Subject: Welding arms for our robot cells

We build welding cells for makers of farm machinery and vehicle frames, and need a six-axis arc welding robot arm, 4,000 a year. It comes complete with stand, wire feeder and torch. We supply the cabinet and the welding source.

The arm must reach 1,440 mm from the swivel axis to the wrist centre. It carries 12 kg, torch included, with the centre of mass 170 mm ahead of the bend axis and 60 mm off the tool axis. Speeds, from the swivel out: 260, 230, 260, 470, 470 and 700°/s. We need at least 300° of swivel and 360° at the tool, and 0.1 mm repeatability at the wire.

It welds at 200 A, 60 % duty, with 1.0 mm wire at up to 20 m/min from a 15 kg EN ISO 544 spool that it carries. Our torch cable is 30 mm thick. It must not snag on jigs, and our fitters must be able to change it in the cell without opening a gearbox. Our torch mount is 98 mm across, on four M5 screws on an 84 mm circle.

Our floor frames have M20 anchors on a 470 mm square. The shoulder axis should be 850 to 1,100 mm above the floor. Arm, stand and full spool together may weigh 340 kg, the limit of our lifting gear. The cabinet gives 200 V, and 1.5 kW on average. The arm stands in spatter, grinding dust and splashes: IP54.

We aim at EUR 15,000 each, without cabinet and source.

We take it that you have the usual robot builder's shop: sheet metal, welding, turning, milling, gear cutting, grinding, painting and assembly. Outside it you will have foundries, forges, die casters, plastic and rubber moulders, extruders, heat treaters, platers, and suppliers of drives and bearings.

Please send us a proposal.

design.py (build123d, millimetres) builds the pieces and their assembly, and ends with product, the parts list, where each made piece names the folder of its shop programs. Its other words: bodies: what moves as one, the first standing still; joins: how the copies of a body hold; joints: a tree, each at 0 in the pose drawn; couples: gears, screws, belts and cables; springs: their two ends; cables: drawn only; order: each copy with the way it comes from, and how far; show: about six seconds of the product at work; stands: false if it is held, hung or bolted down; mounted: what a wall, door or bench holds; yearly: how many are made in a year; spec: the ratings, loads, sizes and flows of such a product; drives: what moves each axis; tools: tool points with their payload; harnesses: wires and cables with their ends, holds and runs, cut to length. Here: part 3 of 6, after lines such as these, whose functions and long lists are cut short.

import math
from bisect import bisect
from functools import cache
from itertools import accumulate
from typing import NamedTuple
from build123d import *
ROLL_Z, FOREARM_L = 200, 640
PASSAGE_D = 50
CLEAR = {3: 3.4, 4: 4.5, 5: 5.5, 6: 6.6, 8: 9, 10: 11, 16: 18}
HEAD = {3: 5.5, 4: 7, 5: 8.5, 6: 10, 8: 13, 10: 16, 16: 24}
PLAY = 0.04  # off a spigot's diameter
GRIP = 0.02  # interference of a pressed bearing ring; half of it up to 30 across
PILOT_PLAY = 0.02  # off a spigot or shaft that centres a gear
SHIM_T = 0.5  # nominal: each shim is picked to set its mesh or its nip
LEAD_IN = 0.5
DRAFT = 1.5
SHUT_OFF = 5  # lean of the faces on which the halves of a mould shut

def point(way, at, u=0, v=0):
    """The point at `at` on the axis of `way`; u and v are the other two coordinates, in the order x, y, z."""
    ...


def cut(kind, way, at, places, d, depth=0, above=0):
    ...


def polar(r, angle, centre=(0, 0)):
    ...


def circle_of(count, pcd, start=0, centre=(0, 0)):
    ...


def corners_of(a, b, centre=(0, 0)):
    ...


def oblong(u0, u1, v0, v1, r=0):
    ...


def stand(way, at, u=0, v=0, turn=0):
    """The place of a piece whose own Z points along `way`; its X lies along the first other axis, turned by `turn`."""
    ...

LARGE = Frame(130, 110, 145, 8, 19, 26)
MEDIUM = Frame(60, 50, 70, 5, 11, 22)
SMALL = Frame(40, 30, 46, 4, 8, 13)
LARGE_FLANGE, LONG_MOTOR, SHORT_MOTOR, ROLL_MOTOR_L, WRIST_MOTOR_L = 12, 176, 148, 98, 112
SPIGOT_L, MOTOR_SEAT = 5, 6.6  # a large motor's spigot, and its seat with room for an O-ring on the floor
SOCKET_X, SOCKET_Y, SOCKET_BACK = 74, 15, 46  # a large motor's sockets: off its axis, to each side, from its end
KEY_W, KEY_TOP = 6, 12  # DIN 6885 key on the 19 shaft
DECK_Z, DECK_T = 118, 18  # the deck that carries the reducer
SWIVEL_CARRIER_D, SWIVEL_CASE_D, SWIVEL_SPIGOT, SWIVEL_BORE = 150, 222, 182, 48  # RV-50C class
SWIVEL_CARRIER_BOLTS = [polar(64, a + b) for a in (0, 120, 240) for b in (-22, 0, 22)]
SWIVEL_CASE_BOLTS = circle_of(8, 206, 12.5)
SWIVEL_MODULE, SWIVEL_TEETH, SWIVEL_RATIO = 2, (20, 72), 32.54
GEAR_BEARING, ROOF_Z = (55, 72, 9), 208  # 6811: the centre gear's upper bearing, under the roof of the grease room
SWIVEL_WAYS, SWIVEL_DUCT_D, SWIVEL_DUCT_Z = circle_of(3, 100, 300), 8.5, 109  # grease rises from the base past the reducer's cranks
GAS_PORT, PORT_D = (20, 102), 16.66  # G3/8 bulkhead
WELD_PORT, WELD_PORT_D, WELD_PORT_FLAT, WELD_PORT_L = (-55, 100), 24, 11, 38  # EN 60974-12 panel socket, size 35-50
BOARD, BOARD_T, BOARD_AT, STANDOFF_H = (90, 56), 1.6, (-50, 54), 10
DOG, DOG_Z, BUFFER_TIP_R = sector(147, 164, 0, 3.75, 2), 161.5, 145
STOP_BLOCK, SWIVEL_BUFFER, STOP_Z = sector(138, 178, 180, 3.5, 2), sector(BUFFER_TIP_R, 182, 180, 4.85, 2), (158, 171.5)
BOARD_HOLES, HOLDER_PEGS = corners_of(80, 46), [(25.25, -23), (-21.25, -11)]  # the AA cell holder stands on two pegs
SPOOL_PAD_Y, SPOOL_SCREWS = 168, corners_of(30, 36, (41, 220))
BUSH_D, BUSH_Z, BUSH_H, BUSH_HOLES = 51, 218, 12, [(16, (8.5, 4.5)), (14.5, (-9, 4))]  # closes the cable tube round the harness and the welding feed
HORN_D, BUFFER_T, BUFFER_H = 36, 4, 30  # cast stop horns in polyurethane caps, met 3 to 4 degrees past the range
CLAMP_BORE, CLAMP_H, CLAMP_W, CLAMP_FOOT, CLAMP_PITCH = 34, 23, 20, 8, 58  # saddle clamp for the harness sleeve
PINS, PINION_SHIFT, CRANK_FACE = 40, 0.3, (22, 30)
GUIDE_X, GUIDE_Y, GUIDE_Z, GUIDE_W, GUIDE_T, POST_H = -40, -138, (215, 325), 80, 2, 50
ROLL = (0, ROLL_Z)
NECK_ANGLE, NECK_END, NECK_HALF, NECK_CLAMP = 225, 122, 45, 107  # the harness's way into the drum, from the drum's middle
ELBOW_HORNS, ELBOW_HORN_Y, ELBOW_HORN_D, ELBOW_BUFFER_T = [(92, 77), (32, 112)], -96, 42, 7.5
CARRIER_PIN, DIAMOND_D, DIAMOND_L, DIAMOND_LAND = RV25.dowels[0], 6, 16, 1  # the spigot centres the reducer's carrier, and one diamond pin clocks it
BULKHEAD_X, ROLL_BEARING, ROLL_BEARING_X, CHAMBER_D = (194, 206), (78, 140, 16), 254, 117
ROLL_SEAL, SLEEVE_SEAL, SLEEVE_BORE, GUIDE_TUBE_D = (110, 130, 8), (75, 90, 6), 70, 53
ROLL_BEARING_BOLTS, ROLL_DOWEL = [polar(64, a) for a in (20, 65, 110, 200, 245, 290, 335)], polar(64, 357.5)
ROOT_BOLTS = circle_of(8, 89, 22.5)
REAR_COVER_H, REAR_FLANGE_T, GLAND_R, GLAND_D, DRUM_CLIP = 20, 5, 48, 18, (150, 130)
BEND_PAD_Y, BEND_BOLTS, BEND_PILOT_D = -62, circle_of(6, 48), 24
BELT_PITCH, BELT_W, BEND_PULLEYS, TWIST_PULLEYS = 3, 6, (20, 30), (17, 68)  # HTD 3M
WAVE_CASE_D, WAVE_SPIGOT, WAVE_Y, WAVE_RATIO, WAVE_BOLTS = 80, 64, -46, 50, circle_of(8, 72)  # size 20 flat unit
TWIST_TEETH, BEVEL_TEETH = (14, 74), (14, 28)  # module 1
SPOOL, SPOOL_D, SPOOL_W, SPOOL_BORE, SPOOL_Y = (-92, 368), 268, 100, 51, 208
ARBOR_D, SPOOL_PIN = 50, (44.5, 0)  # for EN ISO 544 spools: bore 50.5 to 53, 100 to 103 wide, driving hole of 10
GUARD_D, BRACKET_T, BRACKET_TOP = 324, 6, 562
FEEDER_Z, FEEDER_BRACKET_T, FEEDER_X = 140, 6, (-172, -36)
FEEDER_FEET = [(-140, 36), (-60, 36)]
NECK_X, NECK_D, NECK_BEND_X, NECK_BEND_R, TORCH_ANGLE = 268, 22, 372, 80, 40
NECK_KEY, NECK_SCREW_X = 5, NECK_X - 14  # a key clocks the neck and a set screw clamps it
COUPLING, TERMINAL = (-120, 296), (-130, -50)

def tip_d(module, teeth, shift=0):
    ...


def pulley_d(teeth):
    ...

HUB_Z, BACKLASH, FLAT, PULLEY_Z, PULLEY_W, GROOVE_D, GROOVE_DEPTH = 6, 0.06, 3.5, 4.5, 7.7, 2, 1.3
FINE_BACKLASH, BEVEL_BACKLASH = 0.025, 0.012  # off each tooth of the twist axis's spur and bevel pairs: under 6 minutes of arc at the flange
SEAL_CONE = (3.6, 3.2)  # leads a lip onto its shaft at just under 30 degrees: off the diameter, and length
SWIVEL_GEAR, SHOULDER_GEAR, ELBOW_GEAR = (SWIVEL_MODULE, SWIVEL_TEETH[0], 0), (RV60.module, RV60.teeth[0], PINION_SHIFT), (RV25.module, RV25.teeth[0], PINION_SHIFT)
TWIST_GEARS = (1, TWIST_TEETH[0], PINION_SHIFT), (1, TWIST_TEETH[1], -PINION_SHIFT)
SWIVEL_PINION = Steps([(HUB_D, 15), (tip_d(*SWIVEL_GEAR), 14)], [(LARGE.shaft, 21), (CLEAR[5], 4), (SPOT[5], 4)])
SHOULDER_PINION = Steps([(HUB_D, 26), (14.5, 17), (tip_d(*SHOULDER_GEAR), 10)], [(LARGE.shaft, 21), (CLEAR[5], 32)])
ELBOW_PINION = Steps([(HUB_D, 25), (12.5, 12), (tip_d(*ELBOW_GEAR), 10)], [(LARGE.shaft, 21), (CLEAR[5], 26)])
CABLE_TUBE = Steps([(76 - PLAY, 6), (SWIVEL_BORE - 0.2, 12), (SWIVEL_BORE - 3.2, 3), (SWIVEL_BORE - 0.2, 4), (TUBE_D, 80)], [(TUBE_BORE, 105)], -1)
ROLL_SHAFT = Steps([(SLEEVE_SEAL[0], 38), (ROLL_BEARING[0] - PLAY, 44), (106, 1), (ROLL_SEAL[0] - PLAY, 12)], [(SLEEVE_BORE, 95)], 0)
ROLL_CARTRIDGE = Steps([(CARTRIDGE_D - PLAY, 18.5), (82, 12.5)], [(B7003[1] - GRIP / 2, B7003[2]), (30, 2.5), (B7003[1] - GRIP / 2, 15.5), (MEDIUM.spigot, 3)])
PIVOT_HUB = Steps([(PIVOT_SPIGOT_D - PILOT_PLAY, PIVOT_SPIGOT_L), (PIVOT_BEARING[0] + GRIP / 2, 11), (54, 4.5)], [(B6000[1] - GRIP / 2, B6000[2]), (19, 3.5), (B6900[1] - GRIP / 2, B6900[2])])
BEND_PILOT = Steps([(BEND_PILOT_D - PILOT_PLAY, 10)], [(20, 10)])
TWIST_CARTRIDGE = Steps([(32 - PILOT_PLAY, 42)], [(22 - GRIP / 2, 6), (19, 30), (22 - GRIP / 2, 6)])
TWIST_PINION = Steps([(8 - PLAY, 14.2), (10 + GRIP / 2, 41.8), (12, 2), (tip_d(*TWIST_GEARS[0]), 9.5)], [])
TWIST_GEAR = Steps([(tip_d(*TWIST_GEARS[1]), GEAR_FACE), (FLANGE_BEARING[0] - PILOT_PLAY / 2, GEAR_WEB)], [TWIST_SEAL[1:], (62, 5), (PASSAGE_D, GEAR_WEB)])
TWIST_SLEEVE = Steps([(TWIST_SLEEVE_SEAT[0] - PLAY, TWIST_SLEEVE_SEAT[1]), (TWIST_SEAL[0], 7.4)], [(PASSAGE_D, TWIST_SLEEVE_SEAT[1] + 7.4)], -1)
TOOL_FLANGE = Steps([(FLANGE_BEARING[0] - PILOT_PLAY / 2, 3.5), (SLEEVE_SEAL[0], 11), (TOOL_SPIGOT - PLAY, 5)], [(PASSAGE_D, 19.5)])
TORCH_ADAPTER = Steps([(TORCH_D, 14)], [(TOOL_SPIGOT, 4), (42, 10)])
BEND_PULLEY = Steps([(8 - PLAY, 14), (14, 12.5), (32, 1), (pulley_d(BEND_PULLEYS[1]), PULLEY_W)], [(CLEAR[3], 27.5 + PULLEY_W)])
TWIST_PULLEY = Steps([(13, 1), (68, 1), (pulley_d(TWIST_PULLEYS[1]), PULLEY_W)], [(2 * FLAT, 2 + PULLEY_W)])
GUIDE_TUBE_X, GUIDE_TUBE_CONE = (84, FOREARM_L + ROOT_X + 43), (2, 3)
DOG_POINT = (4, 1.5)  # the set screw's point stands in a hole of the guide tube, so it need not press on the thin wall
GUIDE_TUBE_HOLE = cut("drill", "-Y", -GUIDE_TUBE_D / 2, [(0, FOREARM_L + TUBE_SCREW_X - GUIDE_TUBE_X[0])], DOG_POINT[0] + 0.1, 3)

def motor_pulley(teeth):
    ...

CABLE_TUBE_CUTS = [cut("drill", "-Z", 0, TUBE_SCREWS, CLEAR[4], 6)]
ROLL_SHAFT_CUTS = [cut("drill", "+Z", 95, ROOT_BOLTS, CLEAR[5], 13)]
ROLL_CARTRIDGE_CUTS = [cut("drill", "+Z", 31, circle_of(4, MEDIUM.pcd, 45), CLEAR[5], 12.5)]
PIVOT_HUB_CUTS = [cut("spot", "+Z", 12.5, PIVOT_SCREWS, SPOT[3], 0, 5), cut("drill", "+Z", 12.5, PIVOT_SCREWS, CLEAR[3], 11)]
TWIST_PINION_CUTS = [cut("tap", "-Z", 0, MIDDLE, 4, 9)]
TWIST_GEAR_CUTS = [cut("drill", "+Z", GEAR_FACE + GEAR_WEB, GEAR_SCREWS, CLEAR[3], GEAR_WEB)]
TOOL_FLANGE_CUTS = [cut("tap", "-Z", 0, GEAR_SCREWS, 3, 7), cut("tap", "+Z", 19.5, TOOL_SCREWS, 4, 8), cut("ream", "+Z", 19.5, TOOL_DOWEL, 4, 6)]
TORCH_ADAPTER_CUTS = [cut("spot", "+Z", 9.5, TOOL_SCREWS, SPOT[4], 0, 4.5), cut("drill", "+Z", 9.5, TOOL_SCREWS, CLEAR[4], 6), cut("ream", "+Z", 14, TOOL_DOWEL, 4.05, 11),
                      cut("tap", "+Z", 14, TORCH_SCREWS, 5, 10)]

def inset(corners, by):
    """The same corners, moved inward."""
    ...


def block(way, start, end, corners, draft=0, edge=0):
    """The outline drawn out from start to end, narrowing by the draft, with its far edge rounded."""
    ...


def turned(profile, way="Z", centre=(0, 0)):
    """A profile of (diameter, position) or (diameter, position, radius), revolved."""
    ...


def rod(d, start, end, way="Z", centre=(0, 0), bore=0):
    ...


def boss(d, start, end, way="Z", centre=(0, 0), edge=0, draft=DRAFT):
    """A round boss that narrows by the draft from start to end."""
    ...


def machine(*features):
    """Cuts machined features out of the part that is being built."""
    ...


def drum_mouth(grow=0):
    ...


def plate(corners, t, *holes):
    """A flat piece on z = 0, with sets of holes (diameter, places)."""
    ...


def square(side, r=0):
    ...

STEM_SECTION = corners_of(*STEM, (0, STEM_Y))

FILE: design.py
# ================================================================ turned pieces and gears
def contour(steps, inside=False):
    """The (diameter, z) corners of a run of steps, with a lead-in on each edge that stands out."""
    sense, out, z = (-1 if inside else 1), [], 0
    for k, (d, length) in enumerate(steps):
        drops = [sense * (d - steps[j][0]) if 0 <= j < len(steps) else 9 for j in (k - 1, k + 1)]
        a, b = [0.3 if drop > 1 and length > 1 else 0 for drop in drops]
        out += ([(d - sense * 2 * a, z)] if a else []) + [(d, z + a), (d, z + length - b)] + ([(d - sense * 2 * b, z + length)] if b else [])
        z += length
    return out


def length_of(steps):
    return sum(length for _, length in steps.outer)


def contours(steps, stock={}):
    """The corners outside and inside, with stock on the diameters that are ground later."""
    outside, inside = [contour([(d + stock.get(d, 0), length) for d, length in run], bool(k)) for k, run in enumerate(steps[:2])]
    (drop, run), end = SEAL_CONE, length_of(steps)
    if steps.lead is not None:
        d = steps.outer[steps.lead][0]
        cone = [(d - drop, 0), (d + stock.get(d, 0), run * (1 + stock.get(d, 0) / drop))]
        outside = outside[:-2] + [(d, end - z) for d, z in cone[::-1]] if steps.lead else cone + outside[2:]
    return outside, inside


def lathed(steps, cuts=()):
    outside, inside = contours(steps)
    with BuildPart() as part:
        add(turned(outside + (inside or [(0, 0), (0, length_of(steps))])[::-1]))
        machine(*cuts)
    return part.part


def flank(module, teeth, shift, backlash):
    """(radius, degrees from the middle of the gap) up one flank of a 20 degree involute tooth, from the root's fillet to the tip."""
    alpha, r, nose = math.radians(20), module * teeth / 2, 0.38 * module
    sunk, half_gap = (1.25 - shift) * module - nose, math.pi * module / 4 + backlash / 2
    corner, base, out = half_gap - (1.25 * module - nose) * math.tan(alpha) - nose / math.cos(alpha), r * math.cos(alpha), []
    for lean in map(math.radians, (0, 25, 45, 60)):
        across, up = sunk * math.tan(lean) + nose * math.sin(lean), r - sunk - nose * math.cos(lean)
        out.append((math.hypot(across, up), math.atan2(across, up) - (sunk * math.tan(lean) - corner) / r))
    low, top = max(base, out[-1][0]), tip_d(module, teeth, shift) / 2 + 0.05
    for k in range(1, 6):
        roll = math.acos(base / (radius := low + (top - low) * k / 5))
        out.append((radius, (half_gap - shift * module * math.tan(alpha)) / r + math.tan(roll) - roll - math.tan(alpha) + alpha))
    return [(radius, math.degrees(angle)) for radius, angle in out]


def tooth_gap(module, teeth, shift, backlash=BACKLASH):
    """The gap between two teeth, on +X."""
    left, right = [[Vector(polar(r, s * a)) for r, a in flank(module, teeth, shift, backlash)] for s in (1, -1)]
    rim = [left[-1], left[-1] + (module, 0), right[-1] + (module, 0), right[-1]]
    return Face(Wire([Edge.make_spline(left), *[Edge.make_line(a, b) for a, b in zip(rim, rim[1:])], Edge.make_spline(right), Edge.make_line(right[0], left[0])]))


def toothed(blank, gear, start, end, backlash=BACKLASH):
    gap = Solid.extrude(Pos(0, 0, start) * tooth_gap(*gear, backlash), (0, 0, end - start))
    with BuildPart() as part:
        add(blank)
        with PolarLocations(0, gear[1]):
            add(gap, mode=Mode.SUBTRACT)
    return part.part


KEYWAY_L, KEYWAY_TOP, FLAT_L = 18, KEY_TOP + 0.3, 14


def input_pinion(steps, gear):
    end = length_of(steps)
    with BuildPart() as part:
        add(toothed(lathed(steps), gear, end - steps.outer[-1][1], end))
        add(block("Z", 0, KEYWAY_L, oblong(0, KEYWAY_TOP, -KEY_W / 2, KEY_W / 2)), mode=Mode.SUBTRACT)
    return part.part


def make_swivel_pinion():
    return input_pinion(SWIVEL_PINION, SWIVEL_GEAR)


def make_shoulder_pinion():
    return input_pinion(SHOULDER_PINION, SHOULDER_GEAR)


def make_elbow_pinion():
    return input_pinion(ELBOW_PINION, ELBOW_GEAR)


def flat(at, start, end):
    """What a driving flat takes off a shaft."""
    return block("Z", start, end, oblong(at, at + 3, -6, 6))


def d_bore(d, at, start, end):
    return rod(d, start, end) - flat(at, start, end)


def make_twist_pinion():
    end = length_of(TWIST_PINION)
    with BuildPart() as part:
        add(toothed(lathed(TWIST_PINION, TWIST_PINION_CUTS), TWIST_GEARS[0], end - TWIST_PINION.outer[-1][1], end, FINE_BACKLASH))
        add(flat(FLAT - PLAY, 0, FLAT_L), mode=Mode.SUBTRACT)
    return part.part


def make_twist_gear():
    return toothed(lathed(TWIST_GEAR, TWIST_GEAR_CUTS), TWIST_GEARS[1], 0, TWIST_GEAR.outer[0][1], FINE_BACKLASH)


def make_cable_tube():
    return lathed(CABLE_TUBE, CABLE_TUBE_CUTS)


def make_roll_shaft():
    return lathed(ROLL_SHAFT, ROLL_SHAFT_CUTS)


def make_guide_tube():
    (drop, run), end = GUIDE_TUBE_CONE, GUIDE_TUBE_X[1] - GUIDE_TUBE_X[0]
    with BuildPart() as part:
        add(turned([(PASSAGE_D, 0), (GUIDE_TUBE_D - drop, 0), (GUIDE_TUBE_D, run), (GUIDE_TUBE_D, end), (PASSAGE_D, end)]))
        machine(GUIDE_TUBE_HOLE)
    return part.part


def make_twist_sleeve():
    return lathed(TWIST_SLEEVE)


def make_roll_cartridge():
    with BuildPart() as part:
        add(lathed(ROLL_CARTRIDGE, ROLL_CARTRIDGE_CUTS))
        Box(MEDIUM.side, MEDIUM.side, 2 * length_of(ROLL_CARTRIDGE), mode=Mode.INTERSECT)
    return part.part


def make_pivot_hub():
    return lathed(PIVOT_HUB, PIVOT_HUB_CUTS)


def make_twist_cartridge():
    return lathed(TWIST_CARTRIDGE)


def make_bend_pilot():
    return lathed(BEND_PILOT)


def make_tool_flange():
    return lathed(TOOL_FLANGE, TOOL_FLANGE_CUTS)


def make_torch_adapter():
    return lathed(TORCH_ADAPTER, TORCH_ADAPTER_CUTS)


def pulley(steps, teeth, start):
    with BuildPart() as part:
        add(lathed(steps))
        with BuildSketch(Plane.XY.offset(start)):
            with PolarLocations(pulley_d(teeth) / 2 - GROOVE_DEPTH + GROOVE_D, teeth):
                SlotOverall(2 * GROOVE_D, GROOVE_D)
        extrude(amount=PULLEY_W, mode=Mode.SUBTRACT)
        add(flat(FLAT - PLAY, 0, FLAT_L) if steps is BEND_PULLEY else d_bore(SMALL.shaft, FLAT, 0, length_of(steps)), mode=Mode.SUBTRACT)
    return part.part


def make_bend_motor_pulley():
    return pulley(motor_pulley(BEND_PULLEYS[0]), BEND_PULLEYS[0], 0)


def make_twist_motor_pulley():
    return pulley(motor_pulley(TWIST_PULLEYS[0]), TWIST_PULLEYS[0], 0)


def make_bend_pulley():
    return pulley(BEND_PULLEY, BEND_PULLEYS[1], length_of(BEND_PULLEY) - PULLEY_W)


def make_twist_pulley():
    return pulley(TWIST_PULLEY, TWIST_PULLEYS[1], length_of(TWIST_PULLEY) - PULLEY_W)


# ================================================================ mouldings and the board
def moulding(outside, room):
    with BuildPart() as part:
        add(outside)
        add(room, mode=Mode.SUBTRACT)
    return part.part


def buffer_parts(d=HORN_D, wall=BUFFER_T):
    """A cap's outside and its room, which is stretched over a horn; z = 0 is the horn's end."""
    mouth = wall - BUFFER_H
    return boss(d + 2 * wall + 1, mouth, wall, edge=3), boss(d, mouth, 0, edge=1)


def make_buffer():
    return moulding(*buffer_parts())


def make_elbow_buffer():
    return moulding(*buffer_parts(ELBOW_HORN_D, ELBOW_BUFFER_T))

def swivel_buffer_parts():
    """Its outside and its room. The ends of its legs lean, since the mould shuts between them."""
    with BuildPart() as outside:
        add(block("Z", *STOP_Z, SWIVEL_BUFFER, 1))
        split(bisect_by=Plane((-BUFFER_TIP_R, 0, STOP_Z[0]), z_dir=point("Y", 0, *polar(1, SHUT_OFF))), keep=Keep.BOTTOM)
    return outside.part, block("Z", *STOP_Z, STOP_BLOCK, DRAFT)


def make_swivel_buffer():
    return moulding(*swivel_buffer_parts())


def harness_bush_parts():
    return boss(BUSH_D + 1.5, BUSH_H, 0, edge=1), [*[boss(d + 0.2, BUSH_H, 0, "Z", at, 0, 1) for d, at in BUSH_HOLES], block("Z", BUSH_H, 0, inset(STEM_SECTION, -0.22), 1)]


def make_harness_bush():  # knifed open from the rim to each hole; the wires are bedded in sealant where they pass
    return moulding(*harness_bush_parts())


def make_encoder_board():
    return plate(oblong(-BOARD[0] / 2, BOARD[0] / 2, -BOARD[1] / 2, BOARD[1] / 2), BOARD_T, (3.2, BOARD_HOLES), (2.64, HOLDER_PEGS))


# ================================================================ bought motors: the flange's face is z = 0, the shaft points to +Z
BRAKE_L, SMALL_BRAKE_L, SMALL_ENCODER_L = 26, 30, 22
SMALL_SOCKETS = (0, -10)  # power on the axis, encoder beside it


def octagon(side, corner):
    a, b = side / 2, side / 2 - corner
    return [(u, v, 4) for u, v in ((a, -b), (a, b), (b, a), (-b, a), (-a, b), (-a, -b), (-b, -a), (b, -a))]


def make_large_stator(length):
    end = SOCKET_BACK + BRAKE_L - length
    with BuildPart() as part:
        add(block("Z", -LARGE_FLANGE, 0, square(LARGE.side)) & rod(161, -LARGE_FLANGE, 0))
        add(block("Z", end, -LARGE_FLANGE, octagon(118, 32)))
        with PolarLocations(0, 4):
            for side in (-1, 1):
                add([rod(13, end + 18, -LARGE_FLANGE, "Z", (56, side * 33)), rod(9, end + 13, end + 18, "Z", (56, side * 33))])  # tie bolts
            add([block("Z", end + 4, -LARGE_FLANGE - 6, oblong(57, 61.5, v - 1.2, v + 1.2)) for v in (-22, -17, -12, 12, 17, 22)])  # cooling ribs
        add(rod(LARGE.spigot - PILOT_PLAY, 0, SPIGOT_L))
        chamfer(part.edges().sort_by(Axis.Z)[-1], 0.3)
        add([rod(LARGE.spigot - 9, 2, SPIGOT_L), rod(22.2, -8, 4), rod(61, end, -8)], mode=Mode.SUBTRACT)
        with Locations(*circle_of(4, LARGE.pcd, 45)):
            Hole(CLEAR[8] / 2)
    return part.part


def make_large_brake(length):
    end = SOCKET_BACK - length
    with BuildPart() as part:
        add(rod(112, end, end + BRAKE_L, bore=22.2))
        with BuildSketch(Plane.XY.offset(end)):
            with PolarLocations(57, 28):
                Rectangle(8, 5)
        extrude(amount=BRAKE_L)
    return part.part


def make_large_encoder(length):
    top = SOCKET_BACK - length
    with BuildPart() as part:
        add(turned([(0, top), (114, top), (112, top - 10, 4), (76, top - 32), (0, top - 32)]))
        add(block("Z", top - 20, -length, square(62, 9), 3, 3))
        add([rod(5.5, -length - 2, 1 - length, "Z", at) for at in corners_of(44, 44)])  # the cap's screws
        add([rod(8, top - 21, top - 5, "Z", at) for at in circle_of(4, 100, 45)])  # the end bell's screws
        add(block("Z", top, top - 20, oblong(30, SOCKET_X + 13, -SOCKET_Y - 12, SOCKET_Y + 13, 10), 0, 4))
        add([rod(22.2, top - 21, top), rod(21.4, top - 10, top, "Z", (SOCKET_X, SOCKET_Y), 13), rod(15.4, top - 9, top, "Z", (SOCKET_X, -SOCKET_Y), 8)], mode=Mode.SUBTRACT)
    return part.part


def make_large_rotor(length):
    with BuildPart() as part:
        add([rod(22, SOCKET_BACK - length - 20, HUB_Z), rod(60, SOCKET_BACK + BRAKE_L - length + 0.2, -8.2), rod(LARGE.shaft - PILOT_PLAY / 2, HUB_Z, LARGE.reach)])
        add(block("Z", HUB_Z + 1, HUB_Z + KEYWAY_L - 1, oblong(6, KEY_TOP, -KEY_W / 2 + PLAY / 2, KEY_W / 2 - PLAY / 2)))
        add(rod(5, LARGE.reach - 16, LARGE.reach), mode=Mode.SUBTRACT)
    return part.part


def small_case(frame, start, end, bore):
    with BuildPart() as part:
        add(block("Z", start, end, octagon(frame.side, 18 if frame is MEDIUM else 6)))
        add(rod(bore, start, end), mode=Mode.SUBTRACT)
    return part.part


def make_small_stator(frame, length):
    with BuildPart() as part:
        add(block("Z", -6, 0, square(frame.side, 7)))
        add([small_case(frame, SMALL_BRAKE_L + SMALL_ENCODER_L - length, -6, frame.side / 2 + 1), rod(frame.spigot - PLAY, 0, 2.5)])
        add(rod(frame.shaft + 2.2, -6, 2.5), mode=Mode.SUBTRACT)
        add([rod(CLEAR[5], -6, 0, "Z", at) for at in circle_of(4, frame.pcd, 45)] if frame is MEDIUM else [rod(4, -6, 0, "Z", at) for at in circle_of(2, frame.pcd, 45)], mode=Mode.SUBTRACT)
    return part.part


def make_small_brake(frame, length):
    return small_case(frame, SMALL_ENCODER_L - length, SMALL_ENCODER_L + SMALL_BRAKE_L - length, frame.shaft + 2.2)


def small_socket(frame, length, k):
    """The mouth of a small motor's power (0) or encoder (1) socket: at the side of the roll motor, in the end of a wrist motor."""
    return stand("+X", frame.side / 2, 0, SMALL_ENCODER_L / 2 - length + SMALL_SOCKETS[k] + 5) if frame is MEDIUM else stand("-Z", -length, 0, SMALL_SOCKETS[k])


def make_small_encoder(frame, length):
    top = SMALL_ENCODER_L - length
    with BuildPart() as part:
        add(block("Z", top, -length, octagon(frame.side, 18 if frame is MEDIUM else 6), 0, 1.5))
        add(rod(frame.shaft + 2.2, top - 9, top), mode=Mode.SUBTRACT)
        add([small_socket(frame, length, k) * block("Z", -6, 0, oblong(-w / 2, w / 2, -h / 2, h / 2)) for k, (w, h) in enumerate(((10.3, 7.3), (14.2, 4.9)))], mode=Mode.SUBTRACT)
    return part.part


def make_small_rotor(frame, length):
    shoulder = 3 if frame is MEDIUM else PULLEY_Z
    with BuildPart() as part:
        add([rod(frame.shaft + 2, SMALL_ENCODER_L - length - 8, shoulder), rod(frame.side / 2, SMALL_BRAKE_L + SMALL_ENCODER_L - length + 0.2, -6.2)])
        add(d_bore(frame.shaft - PLAY, frame.shaft / 2 - 0.5 - PLAY, shoulder, frame.reach))
        if frame is SMALL:
            add(rod(4, frame.reach - 9, frame.reach), mode=Mode.SUBTRACT)
    return part.part


# ================================================================ bought reducers and gears
def ring_groove(d, z):
    return rod(d + 1, z - 1.35, z + 1.35, bore=d - 3.2)


SWIVEL_L, SWIVEL_FLANGE, CENTRE_GEAR_Z = 68, (36, 56), (72, 84)  # from the carrier's face


def make_swivel_carrier():
    with BuildPart() as part:
        add(turned([(76, 0), (SWIVEL_CARRIER_D - 1, 0), (SWIVEL_CARRIER_D - PLAY, LEAD_IN), (SWIVEL_CARRIER_D - PLAY, 20), (164, 20), (164, 56), (SWIVEL_CARRIER_D - PLAY, 56), (SWIVEL_CARRIER_D - PLAY, SWIVEL_L),
                    (62.2, SWIVEL_L), (62.2, 64), (68.2, 64), (68.2, 58), (48, 58), (48, 6), (76, 6)]))
        add([rod(10, 0, 18, "Z", at) for at in SWIVEL_CARRIER_BOLTS] + [rod(16, 0, SWIVEL_L, "Z", at) for at in SWIVEL_WAYS], mode=Mode.SUBTRACT)
    return part.part


def make_swivel_case():
    bore, (low, high) = SWIVEL_CARRIER_D + 0.1, SWIVEL_FLANGE
    with BuildPart() as part:
        add(turned([(bore, 8), (SWIVEL_SPIGOT, 8), (SWIVEL_SPIGOT, low), (SWIVEL_CASE_D, low), (SWIVEL_CASE_D, high), (SWIVEL_SPIGOT - PLAY, high), (SWIVEL_SPIGOT - PLAY, SWIVEL_L - LEAD_IN), (SWIVEL_SPIGOT - 1, SWIVEL_L),
                    (bore, SWIVEL_L), (bore, 56.05), (164.1, 56.05), (164.1, 19.95), (bore, 19.95)]))
        add([ring_groove(SWIVEL_SPIGOT, high + 6), *[rod(CLEAR[8], low, high, "Z", at) for at in SWIVEL_CASE_BOLTS]], mode=Mode.SUBTRACT)
    return part.part


def make_centre_gear():
    gear = (SWIVEL_MODULE, SWIVEL_TEETH[1], 0)
    (low, high), (journal, _, width), top = CENTRE_GEAR_Z, GEAR_BEARING, ROOF_Z - DECK_Z
    hub = [(94, high), (92, top - width - 2), (60, top - width - 2), (60, top - width), (journal, top - width), (journal, top - 0.5), (48, top - 0.5)]
    return toothed(turned([(48, 58.05), (68, 58.05), (68, 63.95), (62, 63.95), (62, low), (tip_d(*gear), low), (tip_d(*gear), high), *hub]), gear, low, high)


def crank_places(unit):
    """Each crank gear, turned to mesh with a pinion that has a gap on +X."""
    small, large = unit.teeth
    return [Pos(polar(unit.module * (small + large) / 2, a)) * Rot(0, 0, a + 180 + (180 + a * small) / large) for a in unit.cranks]


CARRIER_RING_Z = 3.2


def make_carrier(unit):
    d, window, waist = unit.carrier - PLAY, tip_d(unit.module, unit.teeth[1]) + 1, unit.module * sum(unit.teeth) + 18
    with BuildPart() as part:
        add(turned([(36, 0), (d - 1, 0), (d, LEAD_IN), (d, 34), (waist, 34), (waist, unit.length - 8), (d, unit.length - 8), (d, unit.length), (24, unit.length), (24, 12), (36, 12)]))
        with Locations(*crank_places(unit)):
            add([rod(window, 0, CRANK_FACE[1] + 0.1), rod(16.1, 0, unit.length - 4)], mode=Mode.SUBTRACT)
        add([ring_groove(unit.carrier, CARRIER_RING_Z), *[rod(unit.carrier_screw, 0, 20, "Z", at) for at in unit.carrier_bolts], *[rod(6 + PILOT_PLAY, 0, 9, "Z", at) for at in unit.dowels]], mode=Mode.SUBTRACT)
    return part.part


def make_case(unit):
    bore, (low, high), end, discs = unit.carrier + 0.1, unit.flange, unit.length - 2, unit.module * sum(unit.teeth) + 18.1
    with BuildPart() as part:
        add(turned([(bore, low), (unit.case, low, 1), (unit.case, high), (unit.spigot - PLAY, high), (unit.spigot - PLAY, end - LEAD_IN), (unit.spigot - 1, end), (bore, end),
                    (bore, unit.length - 7.95), (discs, unit.length - 7.95), (discs, 33.95), (bore, 33.95)]))
        add([ring_groove(unit.spigot, high + 5), *[rod(unit.case_screw, low, high, "Z", at) for at in unit.case_bolts]], mode=Mode.SUBTRACT)
    return part.part


def make_crank(unit):
    gear = (unit.module, unit.teeth[1], -PINION_SHIFT)
    return toothed(rod(tip_d(*gear), *CRANK_FACE) + rod(16, CRANK_FACE[0] - 3, unit.length - 5), gear, *CRANK_FACE)


RING_GEAR_L, RING_GEAR_SEAT = 25.5, 7
RING_GEAR_X = ROLL_BEARING_X - SHIM_T - RING_GEAR_L


def make_hypoid_ring():  # its teeth lie in the face at z = 0
    with BuildPart() as part:
        add(turned([(ROLL_BEARING[0] + PLAY, 2), (99, 2), (100, 0), (114, 0), (114, RING_GEAR_L - 2), (106, RING_GEAR_L - 1), (106, RING_GEAR_L), (ROLL_BEARING[0] + PLAY, RING_GEAR_L)]))
        machine(cut("spot", "-Z", RING_GEAR_SEAT, ROOT_BOLTS, 9, 0, RING_GEAR_SEAT), cut("drill", "-Z", 0, ROOT_BOLTS, CLEAR[5], RING_GEAR_L))
    return part.part


def make_hypoid_pinion():
    """In the roll motor's frame."""
    with BuildPart() as part:
        add(turned([(0, 3), (17, 3), (17, 31), (21, 31), (21, 34), (11, 34), (11, 39), (13.4, 40), (12.4, 54), (0, 54)]))
        add(d_bore(MEDIUM.shaft, MEDIUM.shaft / 2 - 0.5, 3, MEDIUM.reach + 1), mode=Mode.SUBTRACT)
    return part.part


WAVE_OUT = WAVE_Y - BEND_PAD_Y  # the strain-wave unit's parts count from the face that the case stands on


def make_wave_case():
    with BuildPart() as part:
        add(turned([(51, -13), (WAVE_SPIGOT - PLAY, -13), (WAVE_SPIGOT - PLAY, 0), (WAVE_CASE_D, 0), (WAVE_CASE_D, 9), (60.1, 9), (60.1, 7.05), (63.1, 7.05), (63.1, 1.95), (51, 1.95)]))
        with Locations(*WAVE_BOLTS):
            Hole(CLEAR[3] / 2)
    return part.part


def make_flexspline():
    with BuildPart() as part:
        add(turned([(49, -12), (50.6, -12), (50.6, 2), (63, 2), (63, 7), (60, 7), (60, WAVE_OUT), (BEND_PILOT_D, WAVE_OUT), (BEND_PILOT_D, WAVE_OUT - 4), (19.1, WAVE_OUT - 4), (19.1, 2), (49, 2)]))
        add([rod(4, WAVE_OUT - 10, WAVE_OUT, "Z", at) for at in BEND_BOLTS], mode=Mode.SUBTRACT)
    return part.part


def make_wave_generator():
    with BuildPart() as part:
        add(turned([(3, -12), (48.8, -12), (48.8, -4), (22, -4), (22, 1.9), (19, 1.9), (19, 14), (3, 14)]))
        add(d_bore(SMALL.shaft, FLAT, -1, 14), mode=Mode.SUBTRACT)
    return part.part


def bevel(teeth, mate, back):
    """A straight bevel gear of module 1 with its apex at the origin; `back` is the profile of what lies behind the teeth."""
    cone, reach, face = math.atan2(teeth, mate), math.hypot(teeth, mate) / 2, 0.72

    def on_cone(up, f=1):
        return 2 * f * (reach * math.sin(cone) + up * math.cos(cone)), f * (reach * math.cos(cone) - up * math.sin(cone))

    spur = teeth / math.cos(cone)
    gap = Solid.make_loft([(Rot(0, math.degrees(cone), 0) * Pos(-f * spur / 2, 0, f * reach) * tooth_gap(f, spur, 0, BEVEL_BACKLASH)).outer_wire() for f in (face - 0.1, 1.1)], ruled=True)
    with BuildPart() as part:
        add(turned([(0, on_cone(-1.8, face)[1]), on_cone(-1.8, face), on_cone(1, face), on_cone(1), on_cone(-2, 1), *back]))
        with PolarLocations(0, teeth):
            add(gap, mode=Mode.SUBTRACT)
    return part.part


def make_bevel_pinion():
    with BuildPart() as part:
        add(bevel(*BEVEL_TEETH, [(12.4, 15.8), (12.4, 16.5), (10, 16.5), (10, 34.3), (8 - PLAY, 34.3), (8 - PLAY, 44), (0, 44)]))
        add([flat(FLAT - PLAY, 34.3, 44), rod(4, 35, 44)], mode=Mode.SUBTRACT)
    return part.part


def make_bevel_wheel():
    with BuildPart() as part:
        add(bevel(*BEVEL_TEETH[::-1], [(24, 11), (13.5, 11), (13.5, 21.5), (0, 21.5)]))
        add([d_bore(8, FLAT, 0, 22), rod(12, 0, 7.5)], mode=Mode.SUBTRACT)
    return part.part


def make_belt(motor, teeth):
    wheels = [(Vector(motor), pulley_d(teeth[0]) / 2), (Vector(), pulley_d(teeth[1]) / 2)]
    heading, spread = math.degrees(math.atan2(motor[1], motor[0])), math.degrees(math.acos((wheels[1][1] - wheels[0][1]) / math.hypot(*motor)))
    with BuildPart() as part:
        for back, mode in ((1.3, Mode.ADD), (0, Mode.SUBTRACT)):
            a, b = [[at + Vector(polar(r + back, heading + turn)) for turn in (-spread, 180 * k, spread)] for k, (at, r) in enumerate(wheels)]
            extrude(Face(Wire([Edge.make_three_point_arc(*a), Edge.make_line(a[2], b[2]), Edge.make_three_point_arc(*b), Edge.make_line(b[0], a[0])])), BELT_W, dir=(0, 0, 1), mode=mode)
    return part.part


# ================================================================ standard parts
@cache
def make_screw(standard):
    kind, size = standard.split(" M")
    d, length = map(int, size.split("x"))
    height = {"ISO4762": d, "ISO7380": 0.55 * d, "ISO4026": 0, "ISO4028": 0}[kind]
    head = {"ISO4762": [(HEAD[d], 0), (HEAD[d], 0.9 * d), (0.9 * HEAD[d], d)], "ISO7380": [(1.9 * d, 0), (1.9 * d, 0.1 * d), (1.5 * d, 0.36 * d), (0.8 * d, height)]}.get(kind, [])
    dog, shoulder = DOG_POINT[0], DOG_POINT[1] - length
    tip = [(dog, -length), (dog, shoulder), (d, shoulder + (d - dog) / 2)] if kind == "ISO4028" else [(d - 0.8, -length), (d, 0.4 - length)]
    with BuildPart() as part:
        add(turned([(0, -length), *tip, (d, 0), *head, (0, height)]))
        with BuildSketch(Plane.XY.offset(height)):
            RegularPolygon((0.45 if kind == "ISO4762" else 0.3) * d, 6)
        extrude(amount=-0.45 * d, mode=Mode.SUBTRACT)
    return part.part


def make_diamond_pin():
    """Its round half is pressed in. The other half bears on two lands only, which lie along X."""
    shank, head, half, land = DIAMOND_D + GRIP, DIAMOND_D - PILOT_PLAY, DIAMOND_L / 2, DIAMOND_LAND / 2
    reach = math.sqrt(head ** 2 / 4 - land ** 2) + land / math.tan(math.radians(30))
    with BuildPart() as part:
        add(turned([(0, -half), (DIAMOND_D - LEAD_IN, -half), (shank, 1 - half), (shank, 0), (head, 0), (head, half - 3), (head - 1.6, half), (0, half)]))
        with BuildSketch():
            Circle(DIAMOND_D)
            waist = reach * math.tan(math.radians(30))
            Polygon((reach, 0), (0, waist), (-reach, 0), (0, -waist), align=None, mode=Mode.SUBTRACT)
        extrude(amount=half, mode=Mode.SUBTRACT)
    return part.part


def make_inner_ring(d, outside, width):
    return rod(d + 0.32 * (outside - d), 0, width, bore=d)


def make_outer_ring(d, outside, width):
    return rod(outside, 0, width, bore=d + 0.32 * (outside - d) + 0.1)


def make_gear_ring(outer):
    d, outside, width = GEAR_BEARING
    with BuildPart() as part:
        add((make_outer_ring if outer else make_inner_ring)(*GEAR_BEARING))
        with Locations((0, 0, width / 2)):
            Torus((d + outside) / 4, 2.4 + 0.05 * outer, mode=Mode.SUBTRACT if outer else Mode.ADD)
    return part.part


def make_roller_ring(size, outer, hole=0, places=()):
    d, outside, width = size
    track, rim = (d + outside) / 2 + (0.1 if outer else 0), outside if outer else d
    with BuildPart() as part:
        add(turned([(rim, 0), (track, 0), (track, width / 2 - 2), (track + 4, width / 2), (track, width / 2 + 2), (track, width), (rim, width)]))
        if places:
            with Locations(*places):
                Hole(hole / 2)
    return part.part


def make_roll_bearing_outer():
    """Its collar carries the roll seal, and an O-ring outside."""
    _, outside, width = ROLL_BEARING
    with BuildPart() as part:
        add([make_roller_ring(ROLL_BEARING, True), rod(outside, width, width + ROLL_SEAL[2], bore=ROLL_SEAL[1])])
        add([ring_groove(outside, width + 2), rod(6.1, 0, 9, "Z", ROLL_DOWEL), *[rod(6, 0, 13, "Z", at) for at in ROLL_BEARING_BOLTS]], mode=Mode.SUBTRACT)
    return part.part


def make_lip_seal(d, outside, width):
    return turned([(d, 0), (outside, 0), (outside, width), (outside - 3, width), (outside - 3, 1.5), (d + 3, 1.5), (d + 3, width - 2), (d, width - 2)])


def make_washer(bore, d, t):
    return rod(d, 0, t, bore=bore)


def make_o_ring(seat):
    with BuildPart() as part:
        Torus(seat / 2 - 1, 1)
    return part.part


def make_post(height=POST_H, stud=6):
    with BuildPart() as part:
        with BuildSketch():
            RegularPolygon(3.5, 6, major_radius=False, rotation=30)
        extrude(amount=height)
        add(rod(4, -stud, 0))
        add(rod(4, height - 10, height), mode=Mode.SUBTRACT)
    return part.part


def make_saddle():
    """The sleeve runs along Y."""
    half, ring = CLAMP_PITCH / 2 + 7, CLAMP_BORE / 2 + 3.5
    with BuildPart() as part:
        add(block("Y", -CLAMP_W / 2, CLAMP_W / 2, [(-half, 0), (half, 0), (half, CLAMP_FOOT), (ring, CLAMP_FOOT), (ring, CLAMP_H + ring, ring - 1), (-ring, CLAMP_H + ring, ring - 1), (-ring, CLAMP_FOOT), (-half, CLAMP_FOOT)]))
        add(rod(CLAMP_BORE, -CLAMP_W, CLAMP_W, "Y", (0, CLAMP_H)), mode=Mode.SUBTRACT)
        with GridLocations(CLAMP_PITCH, 0, 2, 1):
            Hole(CLEAR[5] / 2)
    return part.part


LEAD_D, CLIP_REACH, CLIP_T = 13, 15, 1.5


def make_clip():
    """A P-clip about its screw; the lead runs along Y."""
    with BuildPart() as part:
        add([block("Z", 0, CLIP_T, oblong(-6, CLIP_REACH, -6, 6)), rod(LEAD_D + 2 * CLIP_T, -6, 6, "Y", (CLIP_REACH, LEAD_D / 2 + CLIP_T + 0.5))])
        add([rod(LEAD_D, -6, 6, "Y", (CLIP_REACH, LEAD_D / 2 + CLIP_T + 0.5)), rod(5.2, 0, CLIP_T)], mode=Mode.SUBTRACT)
    return part.part


BAND_T, BAND_W, BAND_EYE, BAND_SLANT = 1.3, 6, 7.8, 15
BAND_EYE_PLACE = Pos((GUIDE_TUBE_D + BAND_EYE) / 2 + BAND_T + 0.2, 0, 0) * Rot(90 - BAND_SLANT, 0, 0)


def make_tube_band():
    """Two ties on a swivel: one is drawn tight round the guide tube, the other round the harness."""
    with BuildPart() as part:
        add([place * rod(d + 2 * BAND_T, -BAND_W / 2, BAND_W / 2, bore=d) for place, d in ((Pos(), GUIDE_TUBE_D), (BAND_EYE_PLACE, BAND_EYE))])
    return part.part


GROMMET_BORE, BOOT_SKIRT = 12, 6


def make_grommet():
    return turned([(GROMMET_BORE, -5), (GLAND_D + 4, -5), (GLAND_D + 4, -3), (GLAND_D, -3), (GLAND_D, 0), (GLAND_D + 5, 0), (GLAND_D + 5, 2), (16, 8), (GROMMET_BORE, 8)])


def make_mouth_grommet():
    with BuildPart() as part:
        add([block("X", NECK_CLAMP + CLAMP_W / 2, NECK_END, drum_mouth(0.3)), block("X", NECK_END, NECK_END + 2, drum_mouth(3))])
        add(rod(CLAMP_BORE, NECK_CLAMP, NECK_END + 2, "X", (-CLAMP_H, 0)), mode=Mode.SUBTRACT)
    return part.part


def make_terminal_boot(d, leads):
    """Grips a post of diameter d whose top is z = 0, and covers its screw and lugs; a snout lies over each lead."""
    with BuildPart() as part:
        for wall, mode in ((2, Mode.ADD), (0, Mode.SUBTRACT)):
            half, top = 8 + wall, 17 + wall
            add(boss(d - 0.8 + 2 * wall, -BOOT_SKIRT, top + 1, edge=2 + wall, draft=0), mode=mode)
            add([Rot(0, 0, a) * block("X", 0, d / 2 + 10, [(-half, -BOOT_SKIRT), (half, -BOOT_SKIRT), (half, top, half - 1), (-half, top, half - 1)]) for a in leads], mode=mode)
    return part.part


INLET_H, HOOD_END = 26, 112
LEVER, LEVER_GRIP = [(-32, 8, 4), (24, 8, 4), (24, 24, 4), (10, 42, 8), (-26, 42, 6), (-46, 62, 4), (-57, 51, 4), (-32, 26, 6)], (-49, 54)  # y, z: the locking lever, shut over the hood


def make_inlet():
    with BuildPart() as part:
        add(plate(oblong(-21.5, 21.5, -46.5, 46.5, 4), 4, (CLEAR[4], corners_of(32, 83))))
        add([block("Z", 0, INLET_H, oblong(-21.5, 21.5, -36.5, 36.5, 5)), block("Z", -12, 0, oblong(-17, 17, -29, 29, 2))])
        add([*[block("X", s * 21.5, s * 24.5, LEVER) for s in (-1, 1)], rod(6, -22, 22, "X", LEVER_GRIP)])
        add(block("Z", INLET_H - 12, INLET_H, oblong(-17, 17, -30, 30, 2)), mode=Mode.SUBTRACT)
    return part.part


def make_hood():
    with BuildPart() as part:
        add(block("X", -21.5, 21.5, [(-36.5, INLET_H), (36.5, INLET_H), (36.5, 56, 8), (20, 82, 5), (-20, 82, 5), (-36.5, 56, 8)]))
        fillet(part.edges().filter_by(lambda e: abs(e.center().X) > 21 and e.center().Z > INLET_H + 1), 3)
        add([block("Z", INLET_H - 12, INLET_H, oblong(-17, 17, -30, 30, 2)), boss(32, 82, HOOD_END, edge=4)])
        with BuildSketch(Plane.XY.offset(84)):
            RegularPolygon(20, 6)
        extrude(amount=12)
        add([block("Z", 99, 107, oblong(-9, 9, -22, 22, 2)), *[rod(6, -12, 12, "X", (s * 17, 103)) for s in (-1, 1)]])  # the gland's cable clamp and its two screws
    return part.part


def make_gas_port():
    with BuildPart() as part:
        add(turned([(6, -18), (13, -18), (13, -10), (PORT_D, -10), (PORT_D, 0), (16, 8), (16, 24, 2), (6, 24)]))
        with BuildSketch():
            RegularPolygon(12, 6)
            Circle(5, mode=Mode.SUBTRACT)
        extrude(amount=8)
    return part.part


def make_welding_port():
    """Takes the 13 mm bayonet pin of the welding source's cable outside, and a lug on an M10 screw inside."""
    with BuildPart() as part:
        add([boss(34, 0, 18, edge=2), d_bore(WELD_PORT_D, WELD_PORT_FLAT, -14, 0), rod(20, -WELD_PORT_L, -14)])
        add([rod(22, 12, 18), rod(13.1, -14, 12), block("Z", -6, 12, oblong(0, 9, -2.5, 2.5)), rod(18, -11, -5), rod(10, -WELD_PORT_L, 18 - WELD_PORT_L)], mode=Mode.SUBTRACT)
    return part.part


def make_lock_nut(thread, across):
    with BuildPart() as part:
        with BuildSketch():
            RegularPolygon(across / 2, 6, major_radius=False)
            Circle(thread / 2, mode=Mode.SUBTRACT)
        extrude(amount=6)
    return part.part


def make_terminal():
    return turned([(8, 0), (32, 0), (32, 8), (24, 12), (24, 20), (32, 24), (32, 30), (8, 30), (8, 18), (0, 18), (0, 12), (8, 12)])


def make_coupling():
    return turned([(4, -18), (10, -18), (10, 0), (20, 0), (20, 10), (15, 12), (15, 26), (4, 26)])


# ================================================================ bought welding equipment
SPOOL_Z = SPOOL_Y - SPOOL_PAD_Y - BRACKET_T  # the spool's parts count from the bracket's outer face


def make_spool_spindle():
    end = SPOOL_Z + SPOOL_W
    return turned([(10, 0), (44, 0), (44, 2), (60, 2), (60, SPOOL_Z - 5), (24, SPOOL_Z - 5), (24, end - 10), (34, end - 10), (34, end - 2), (0, end - 2), (0, 24), (10, 24)])


def make_spool_hub():
    end = SPOOL_Z + SPOOL_W
    with BuildPart() as part:
        add(turned([(24.2, SPOOL_Z - 5), (110, SPOOL_Z - 5), (110, SPOOL_Z), (ARBOR_D, SPOOL_Z), (ARBOR_D, end - 4), (48, end - 4), (48, end + 17), (36, end + 17), (36, end - 10), (24.2, end - 10)]))
        add(boss(9, SPOOL_Z, SPOOL_Z + 12, "Z", SPOOL_PIN, 1))
    return part.part


def make_spool_nut():
    with BuildPart() as part:
        add(rod(76, 0, 14, bore=48))
        with PolarLocations(41, 8):
            Hole(7)
    return part.part


def make_spool():
    w = SPOOL_W
    with BuildPart() as part:
        add(turned([(SPOOL_BORE, 0), (SPOOL_D, 0), (SPOOL_D, 4), (190, 4), (190, w - 6), (SPOOL_D, w - 6), (SPOOL_D, w), (SPOOL_D - 8, w), (SPOOL_D - 8, w - 3), (146, w - 3), (146, w), (138, w), (138, w - 12),
                    (70, w - 12), (70, w), (SPOOL_BORE, w)]))
        add(rod(10, 0, 16, "Z", SPOOL_PIN), mode=Mode.SUBTRACT)
        with BuildSketch(Plane.XY.offset(w - 3)):
            with PolarLocations(101, 30):
                Rectangle(60, 3)
        extrude(amount=2.5)
    return part.part


def make_wire_coil():
    return rod(SPOOL_D - 8, 4, SPOOL_W - 6, bore=190)


def make_spool_guard():
    end = SPOOL_Z + SPOOL_W + 4
    with BuildPart() as part:
        add(turned([(44.4, 0), (120, 0), (GUARD_D, 20, 10), (GUARD_D, end), (GUARD_D - 4, end), (GUARD_D - 4, 21.6, 8), (120, 2), (44.4, 2)]))
        x = COUPLING[0] - SPOOL[0]
        add(block("Y", -GUARD_D, -SPOOL_D / 2, oblong(x - 35, x + 10, SPOOL_Z + 40, end - 6, 6)), mode=Mode.SUBTRACT)  # the wire's way out
    return part.part


# The motor's pinion turns both lower rolls, and each of these the roll above it. The upper rolls hang in arms, which springs press onto the wire with 180 N each.
FEEDER_MIDDLE, FEEDER_BACK, FEED_Y, WIRE_WAY = sum(FEEDER_X) / 2, -24, -14, 2
FEED_TEETH = (22, 30)  # module 1
FEED_ROLLS, FEED_PINION = corners_of(sum(FEED_TEETH), FEED_TEETH[1], (FEEDER_MIDDLE, ROLL_Z)), (FEEDER_MIDDLE, ROLL_Z - FEED_TEETH[1] / 2)
ARM_PIVOT, KNOB_REACH, GUIDE_BLOCK_Z = (8, 28), 50, 218  # a pressure arm's pivot from the middle of the rolls, and its tension rod from the pivot
FEEDER_PIVOTS = [(FEEDER_MIDDLE + side * ARM_PIVOT[0], ROLL_Z + ARM_PIVOT[1]) for side in (1, -1)]
FEEDER_KNOBS = [(FEEDER_MIDDLE + side * (ARM_PIVOT[0] + KNOB_REACH), 0) for side in (1, -1)]
SPRING_WIRE, SPRING_D, SPRING_TURNS, SPRING_Z, SPRING_L, SPRING_FREE = 1.8, 11.2, 6, 224, 22, 26
FEEDER_MOTOR, FEEDER_SOCKET = (FEEDER_MIDDLE + 20, ROLL_Z + 2), (FEEDER_MIDDLE + 78, -43, ROLL_Z + 2)
FEEDER_PEGS = circle_of(2, 56, 135, FEEDER_MOTOR)  # they take the gear motor's torque
VALVE, VALVE_L, VALVE_SCREWS, VALVE_SOCKET, NIPPLE_END = (3, 161), 22, [(-8, -6), (8, 6)], (-28, 0, 30), 26
SOCKET_L, SOCKET_STUD, STUD_TOP, SWITCH_SOCKET = 44, (0, 14), 27, Rot(0, 0, 30) * stand("+X", 25, 0, 36)
SOCKET_FLANGE_T, SOCKET_PCD, SOCKET_SLANT = 4, 49, 140  # two screws clock the torch socket and take the torch cable's torque
SOCKET_SCREWS = circle_of(2, SOCKET_PCD, SOCKET_SLANT)
FEEDER_THREADS = [cut("tap", "+X", FEEDER_X[1], [(u, ROLL_Z + v) for u, v in SOCKET_SCREWS], 5, 12), cut("tap", "+X", FEEDER_X[1], [(VALVE[0] + u, VALVE[1] + v) for u, v in VALVE_SCREWS], 4, 11)]  # in brass inserts
SOCKET_THREAD = cut("tap", "+Y", STUD_TOP, [SOCKET_STUD], 8, 13)
NECK_THREAD = cut("tap", "+X", 20, [(0, NECK_SCREW_X)], 8, 10)


def make_feeder_frame():
    rear, front = FEEDER_X
    with BuildPart() as part:
        add(block("Z", FEEDER_Z, FEEDER_Z + 8, oblong(rear, front, FEEDER_BACK, 46, 4)))
        add(block("Y", FEEDER_BACK, FEED_Y, oblong(rear, front, FEEDER_Z + 8, 236, 8)))
        add([block("Y", FEED_Y, 25, oblong(x, x + 22, FEEDER_Z + 8, GUIDE_BLOCK_Z)) for x in (rear, front - 22)])
        add([rod(20, rear - 24, rear, "X", ROLL), block("Y", FEED_Y, 3, oblong(FEEDER_MIDDLE - 12, FEEDER_MIDDLE + 12, ROLL_Z - 2.4, ROLL_Z + 2.4))])  # inlet and middle wire guides
        add([rod(6, GUIDE_BLOCK_Z, 262, "Z", at) for at in FEEDER_KNOBS] + [rod(6, FEEDER_BACK - 3.5, FEEDER_BACK, "Y", at) for at in FEEDER_PEGS])
        add([turned([(0, FEED_Y), (14, FEED_Y), (14, -8.05), (8, -8.05), (8, 8.05), (14, 8.05), (14, 14, 2), (0, 14)], "Y", at) for at in FEED_ROLLS[2:]])
        add([turned([(0, FEED_Y), (10, FEED_Y), (10, -13.05), (6, -13.05), (6, 13.05), (10, 13.05), (10, 15), (0, 15)], "Y", at) for at in FEEDER_PIVOTS])
        machine(cut("drill", "+Z", FEEDER_Z + 8, FEEDER_FEET, CLEAR[6], 8), cut("drill", "+Y", FEED_Y, [FEED_PINION], 11, 10), cut("drill", "+X", front, [ROLL], WIRE_WAY, front - rear + 24),
                cut("ream", "+X", front, [ROLL], 12, 13), *FEEDER_THREADS)
    return part.part


def make_feeder_motor():
    x, *middle = FEEDER_SOCKET
    with BuildPart() as part:
        add(turned([(0, FEEDER_BACK), (76, FEEDER_BACK), (76, -28), (112, -30, 3), (112, -56, 8), (64, -60), (64, -74, 5), (0, -74)], "Y", FEEDER_MOTOR))
        add([rod(6, FEEDER_BACK - 4, FEEDER_BACK, "Y", at) for at in FEEDER_PEGS], mode=Mode.SUBTRACT)
        add(rod(24, x - 14, x, "X", middle))
        add([rod(21.4, x - 10, x, "X", middle, 13), rod(10 + PLAY, -46, FEEDER_BACK, "Y", FEED_PINION), rod(20.2, -50.05, -43.95, "Y", FEED_PINION)], mode=Mode.SUBTRACT)
    return part.part


def make_feed_pinion():
    """The gear motor's output shaft. Like the rolls, it counts from the plane of the wire."""
    gear = (1, FEED_TEETH[0], 0)
    return toothed(turned([(0, -50), (20, -50), (20, -44), (10, -44), (10, -8), (tip_d(*gear), -8), (tip_d(*gear), -3), (0, -3)]), gear, -8, -3)


def geared_roll(*rim):
    gear, bore = (1, FEED_TEETH[1], 0), 8 + PLAY
    return toothed(turned([(bore, -8), (tip_d(*gear), -8), (tip_d(*gear), -3), (26, -3), (26, -2.5), *rim, (bore, 8)]), gear, -8, -3, 0.15)


def make_feed_roll():
    """Its V-groove takes 1.0 wire, which stands 0.7 above the rim."""
    return geared_roll((29.6, -2.5), (29.6, -0.5), (28.6, 0), (29.6, 0.5), (29.6, 8))


def make_pressure_roll():
    return geared_roll((29, -2.5), (29, 8))


def make_pressure_arm():
    """It counts from its pivot. Without wire it drops 0.3 onto the guide block."""
    roll = (sum(FEED_TEETH) / 2 - ARM_PIVOT[0], FEED_TEETH[1] / 2 - ARM_PIVOT[1])
    under, seat, tip = GUIDE_BLOCK_Z + 0.3 - FEEDER_PIVOTS[0][1], SPRING_Z - FEEDER_PIVOTS[0][1], KNOB_REACH + 8
    with BuildPart() as part:
        add(block("Y", -13, 13, [(-6, -6, 5), (10, -21, 5), (26, -21, 5), (36, under), (tip, under), (tip, seat), (41, seat), (32, 9, 4), (-6, 9, 5)]))
        add([rod(34, -8.05, 8.05, "Y", roll, 8), rod(6 + PLAY, -13, 13, "Y"), block("Z", under, seat, oblong(KNOB_REACH - 4, tip, -3.3, 3.3))], mode=Mode.SUBTRACT)
    return part.part


def make_pressure_spring():
    with BuildPart() as part:
        with BuildLine():
            coil = Helix(SPRING_L / SPRING_TURNS, SPRING_L, SPRING_D / 2)
        with BuildSketch(Plane(coil @ 0, z_dir=coil % 0)):
            Circle(SPRING_WIRE / 2)
        sweep(is_frenet=True)
        add(block("Z", 0.01, SPRING_L - 0.01, square(2 * SPRING_D)), mode=Mode.INTERSECT)  # ground ends
    return part.part


def make_pressure_knob():
    """It counts from the spring's foot; its sleeve guides the spring, and limits the arm's lift."""
    return turned([(6.4, 2), (8.6, 2), (8.6, SPRING_L), (14, SPRING_L), (14, 12), (17, 12), (20, 48, 4), (0, 48), (0, 44), (6, 44), (6, SPRING_L), (6.4, SPRING_L)])

def make_gas_valve():
    """It counts from the feeder's front face, with the inlet in its end and the outlet in its side."""
    with BuildPart() as part:
        add([block("Z", 0, VALVE_L, oblong(-13, 13, -11, 11, 2)), rod(22, -40, -13, "X", (0, SOCKET_STUD[1])), rod(14, SOCKET_STUD[1], VALVE_SOCKET[2], "Z", VALVE_SOCKET[:2])])
        add([rod(9, VALVE_L, VALVE_L + 8), rod(9, 13, NIPPLE_END - VALVE[0], "X", SOCKET_STUD)])
        add([rod(4, SOCKET_STUD[1] - 3, VALVE_L + 8), rod(3, 0, NIPPLE_END, "X", SOCKET_STUD), Pos(VALVE_SOCKET) * rod(11.4, -7, 0, bore=5)], mode=Mode.SUBTRACT)
        add([rod(CLEAR[4], 0, VALVE_L, "Z", at) for at in VALVE_SCREWS], mode=Mode.SUBTRACT)
    return part.part


def make_torch_socket():
    """Wire, gas, welding current and the collision switch's pair all enter the torch cable here."""
    with BuildPart() as part:
        add(turned([(0, -12), (12 - PLAY, -12), (12 - PLAY, 0), (30, 0), (30, 28), (40, 28), (40, SOCKET_L, 2), (0, SOCKET_L)]))
        with BuildSketch():
            SlotCenterToCenter(SOCKET_PCD, 13, rotation=SOCKET_SLANT)
            with Locations(*SOCKET_SCREWS):
                Circle(CLEAR[5] / 2, mode=Mode.SUBTRACT)
        extrude(amount=SOCKET_FLANGE_T)
        add([rod(22, 0, STUD_TOP, "Y", SOCKET_STUD), rod(9, 0, NIPPLE_END, "X", SOCKET_STUD), SWITCH_SOCKET * rod(14, -10, 0)])
        add([rod(WIRE_WAY, -12, 10), rod(6, 10, SOCKET_L), rod(3, 0, NIPPLE_END, "X", SOCKET_STUD), SWITCH_SOCKET * rod(11.4, -7, 0, bore=5)], mode=Mode.SUBTRACT)
        machine(SOCKET_THREAD)
    return part.part


def neck_key(play=0):
    return block("Z", NECK_X - 30, NECK_X - 22 + play, oblong(-(NECK_KEY + play) / 2, (NECK_KEY + play) / 2, NECK_D / 2 - 3 - play, NECK_D / 2 + 1))
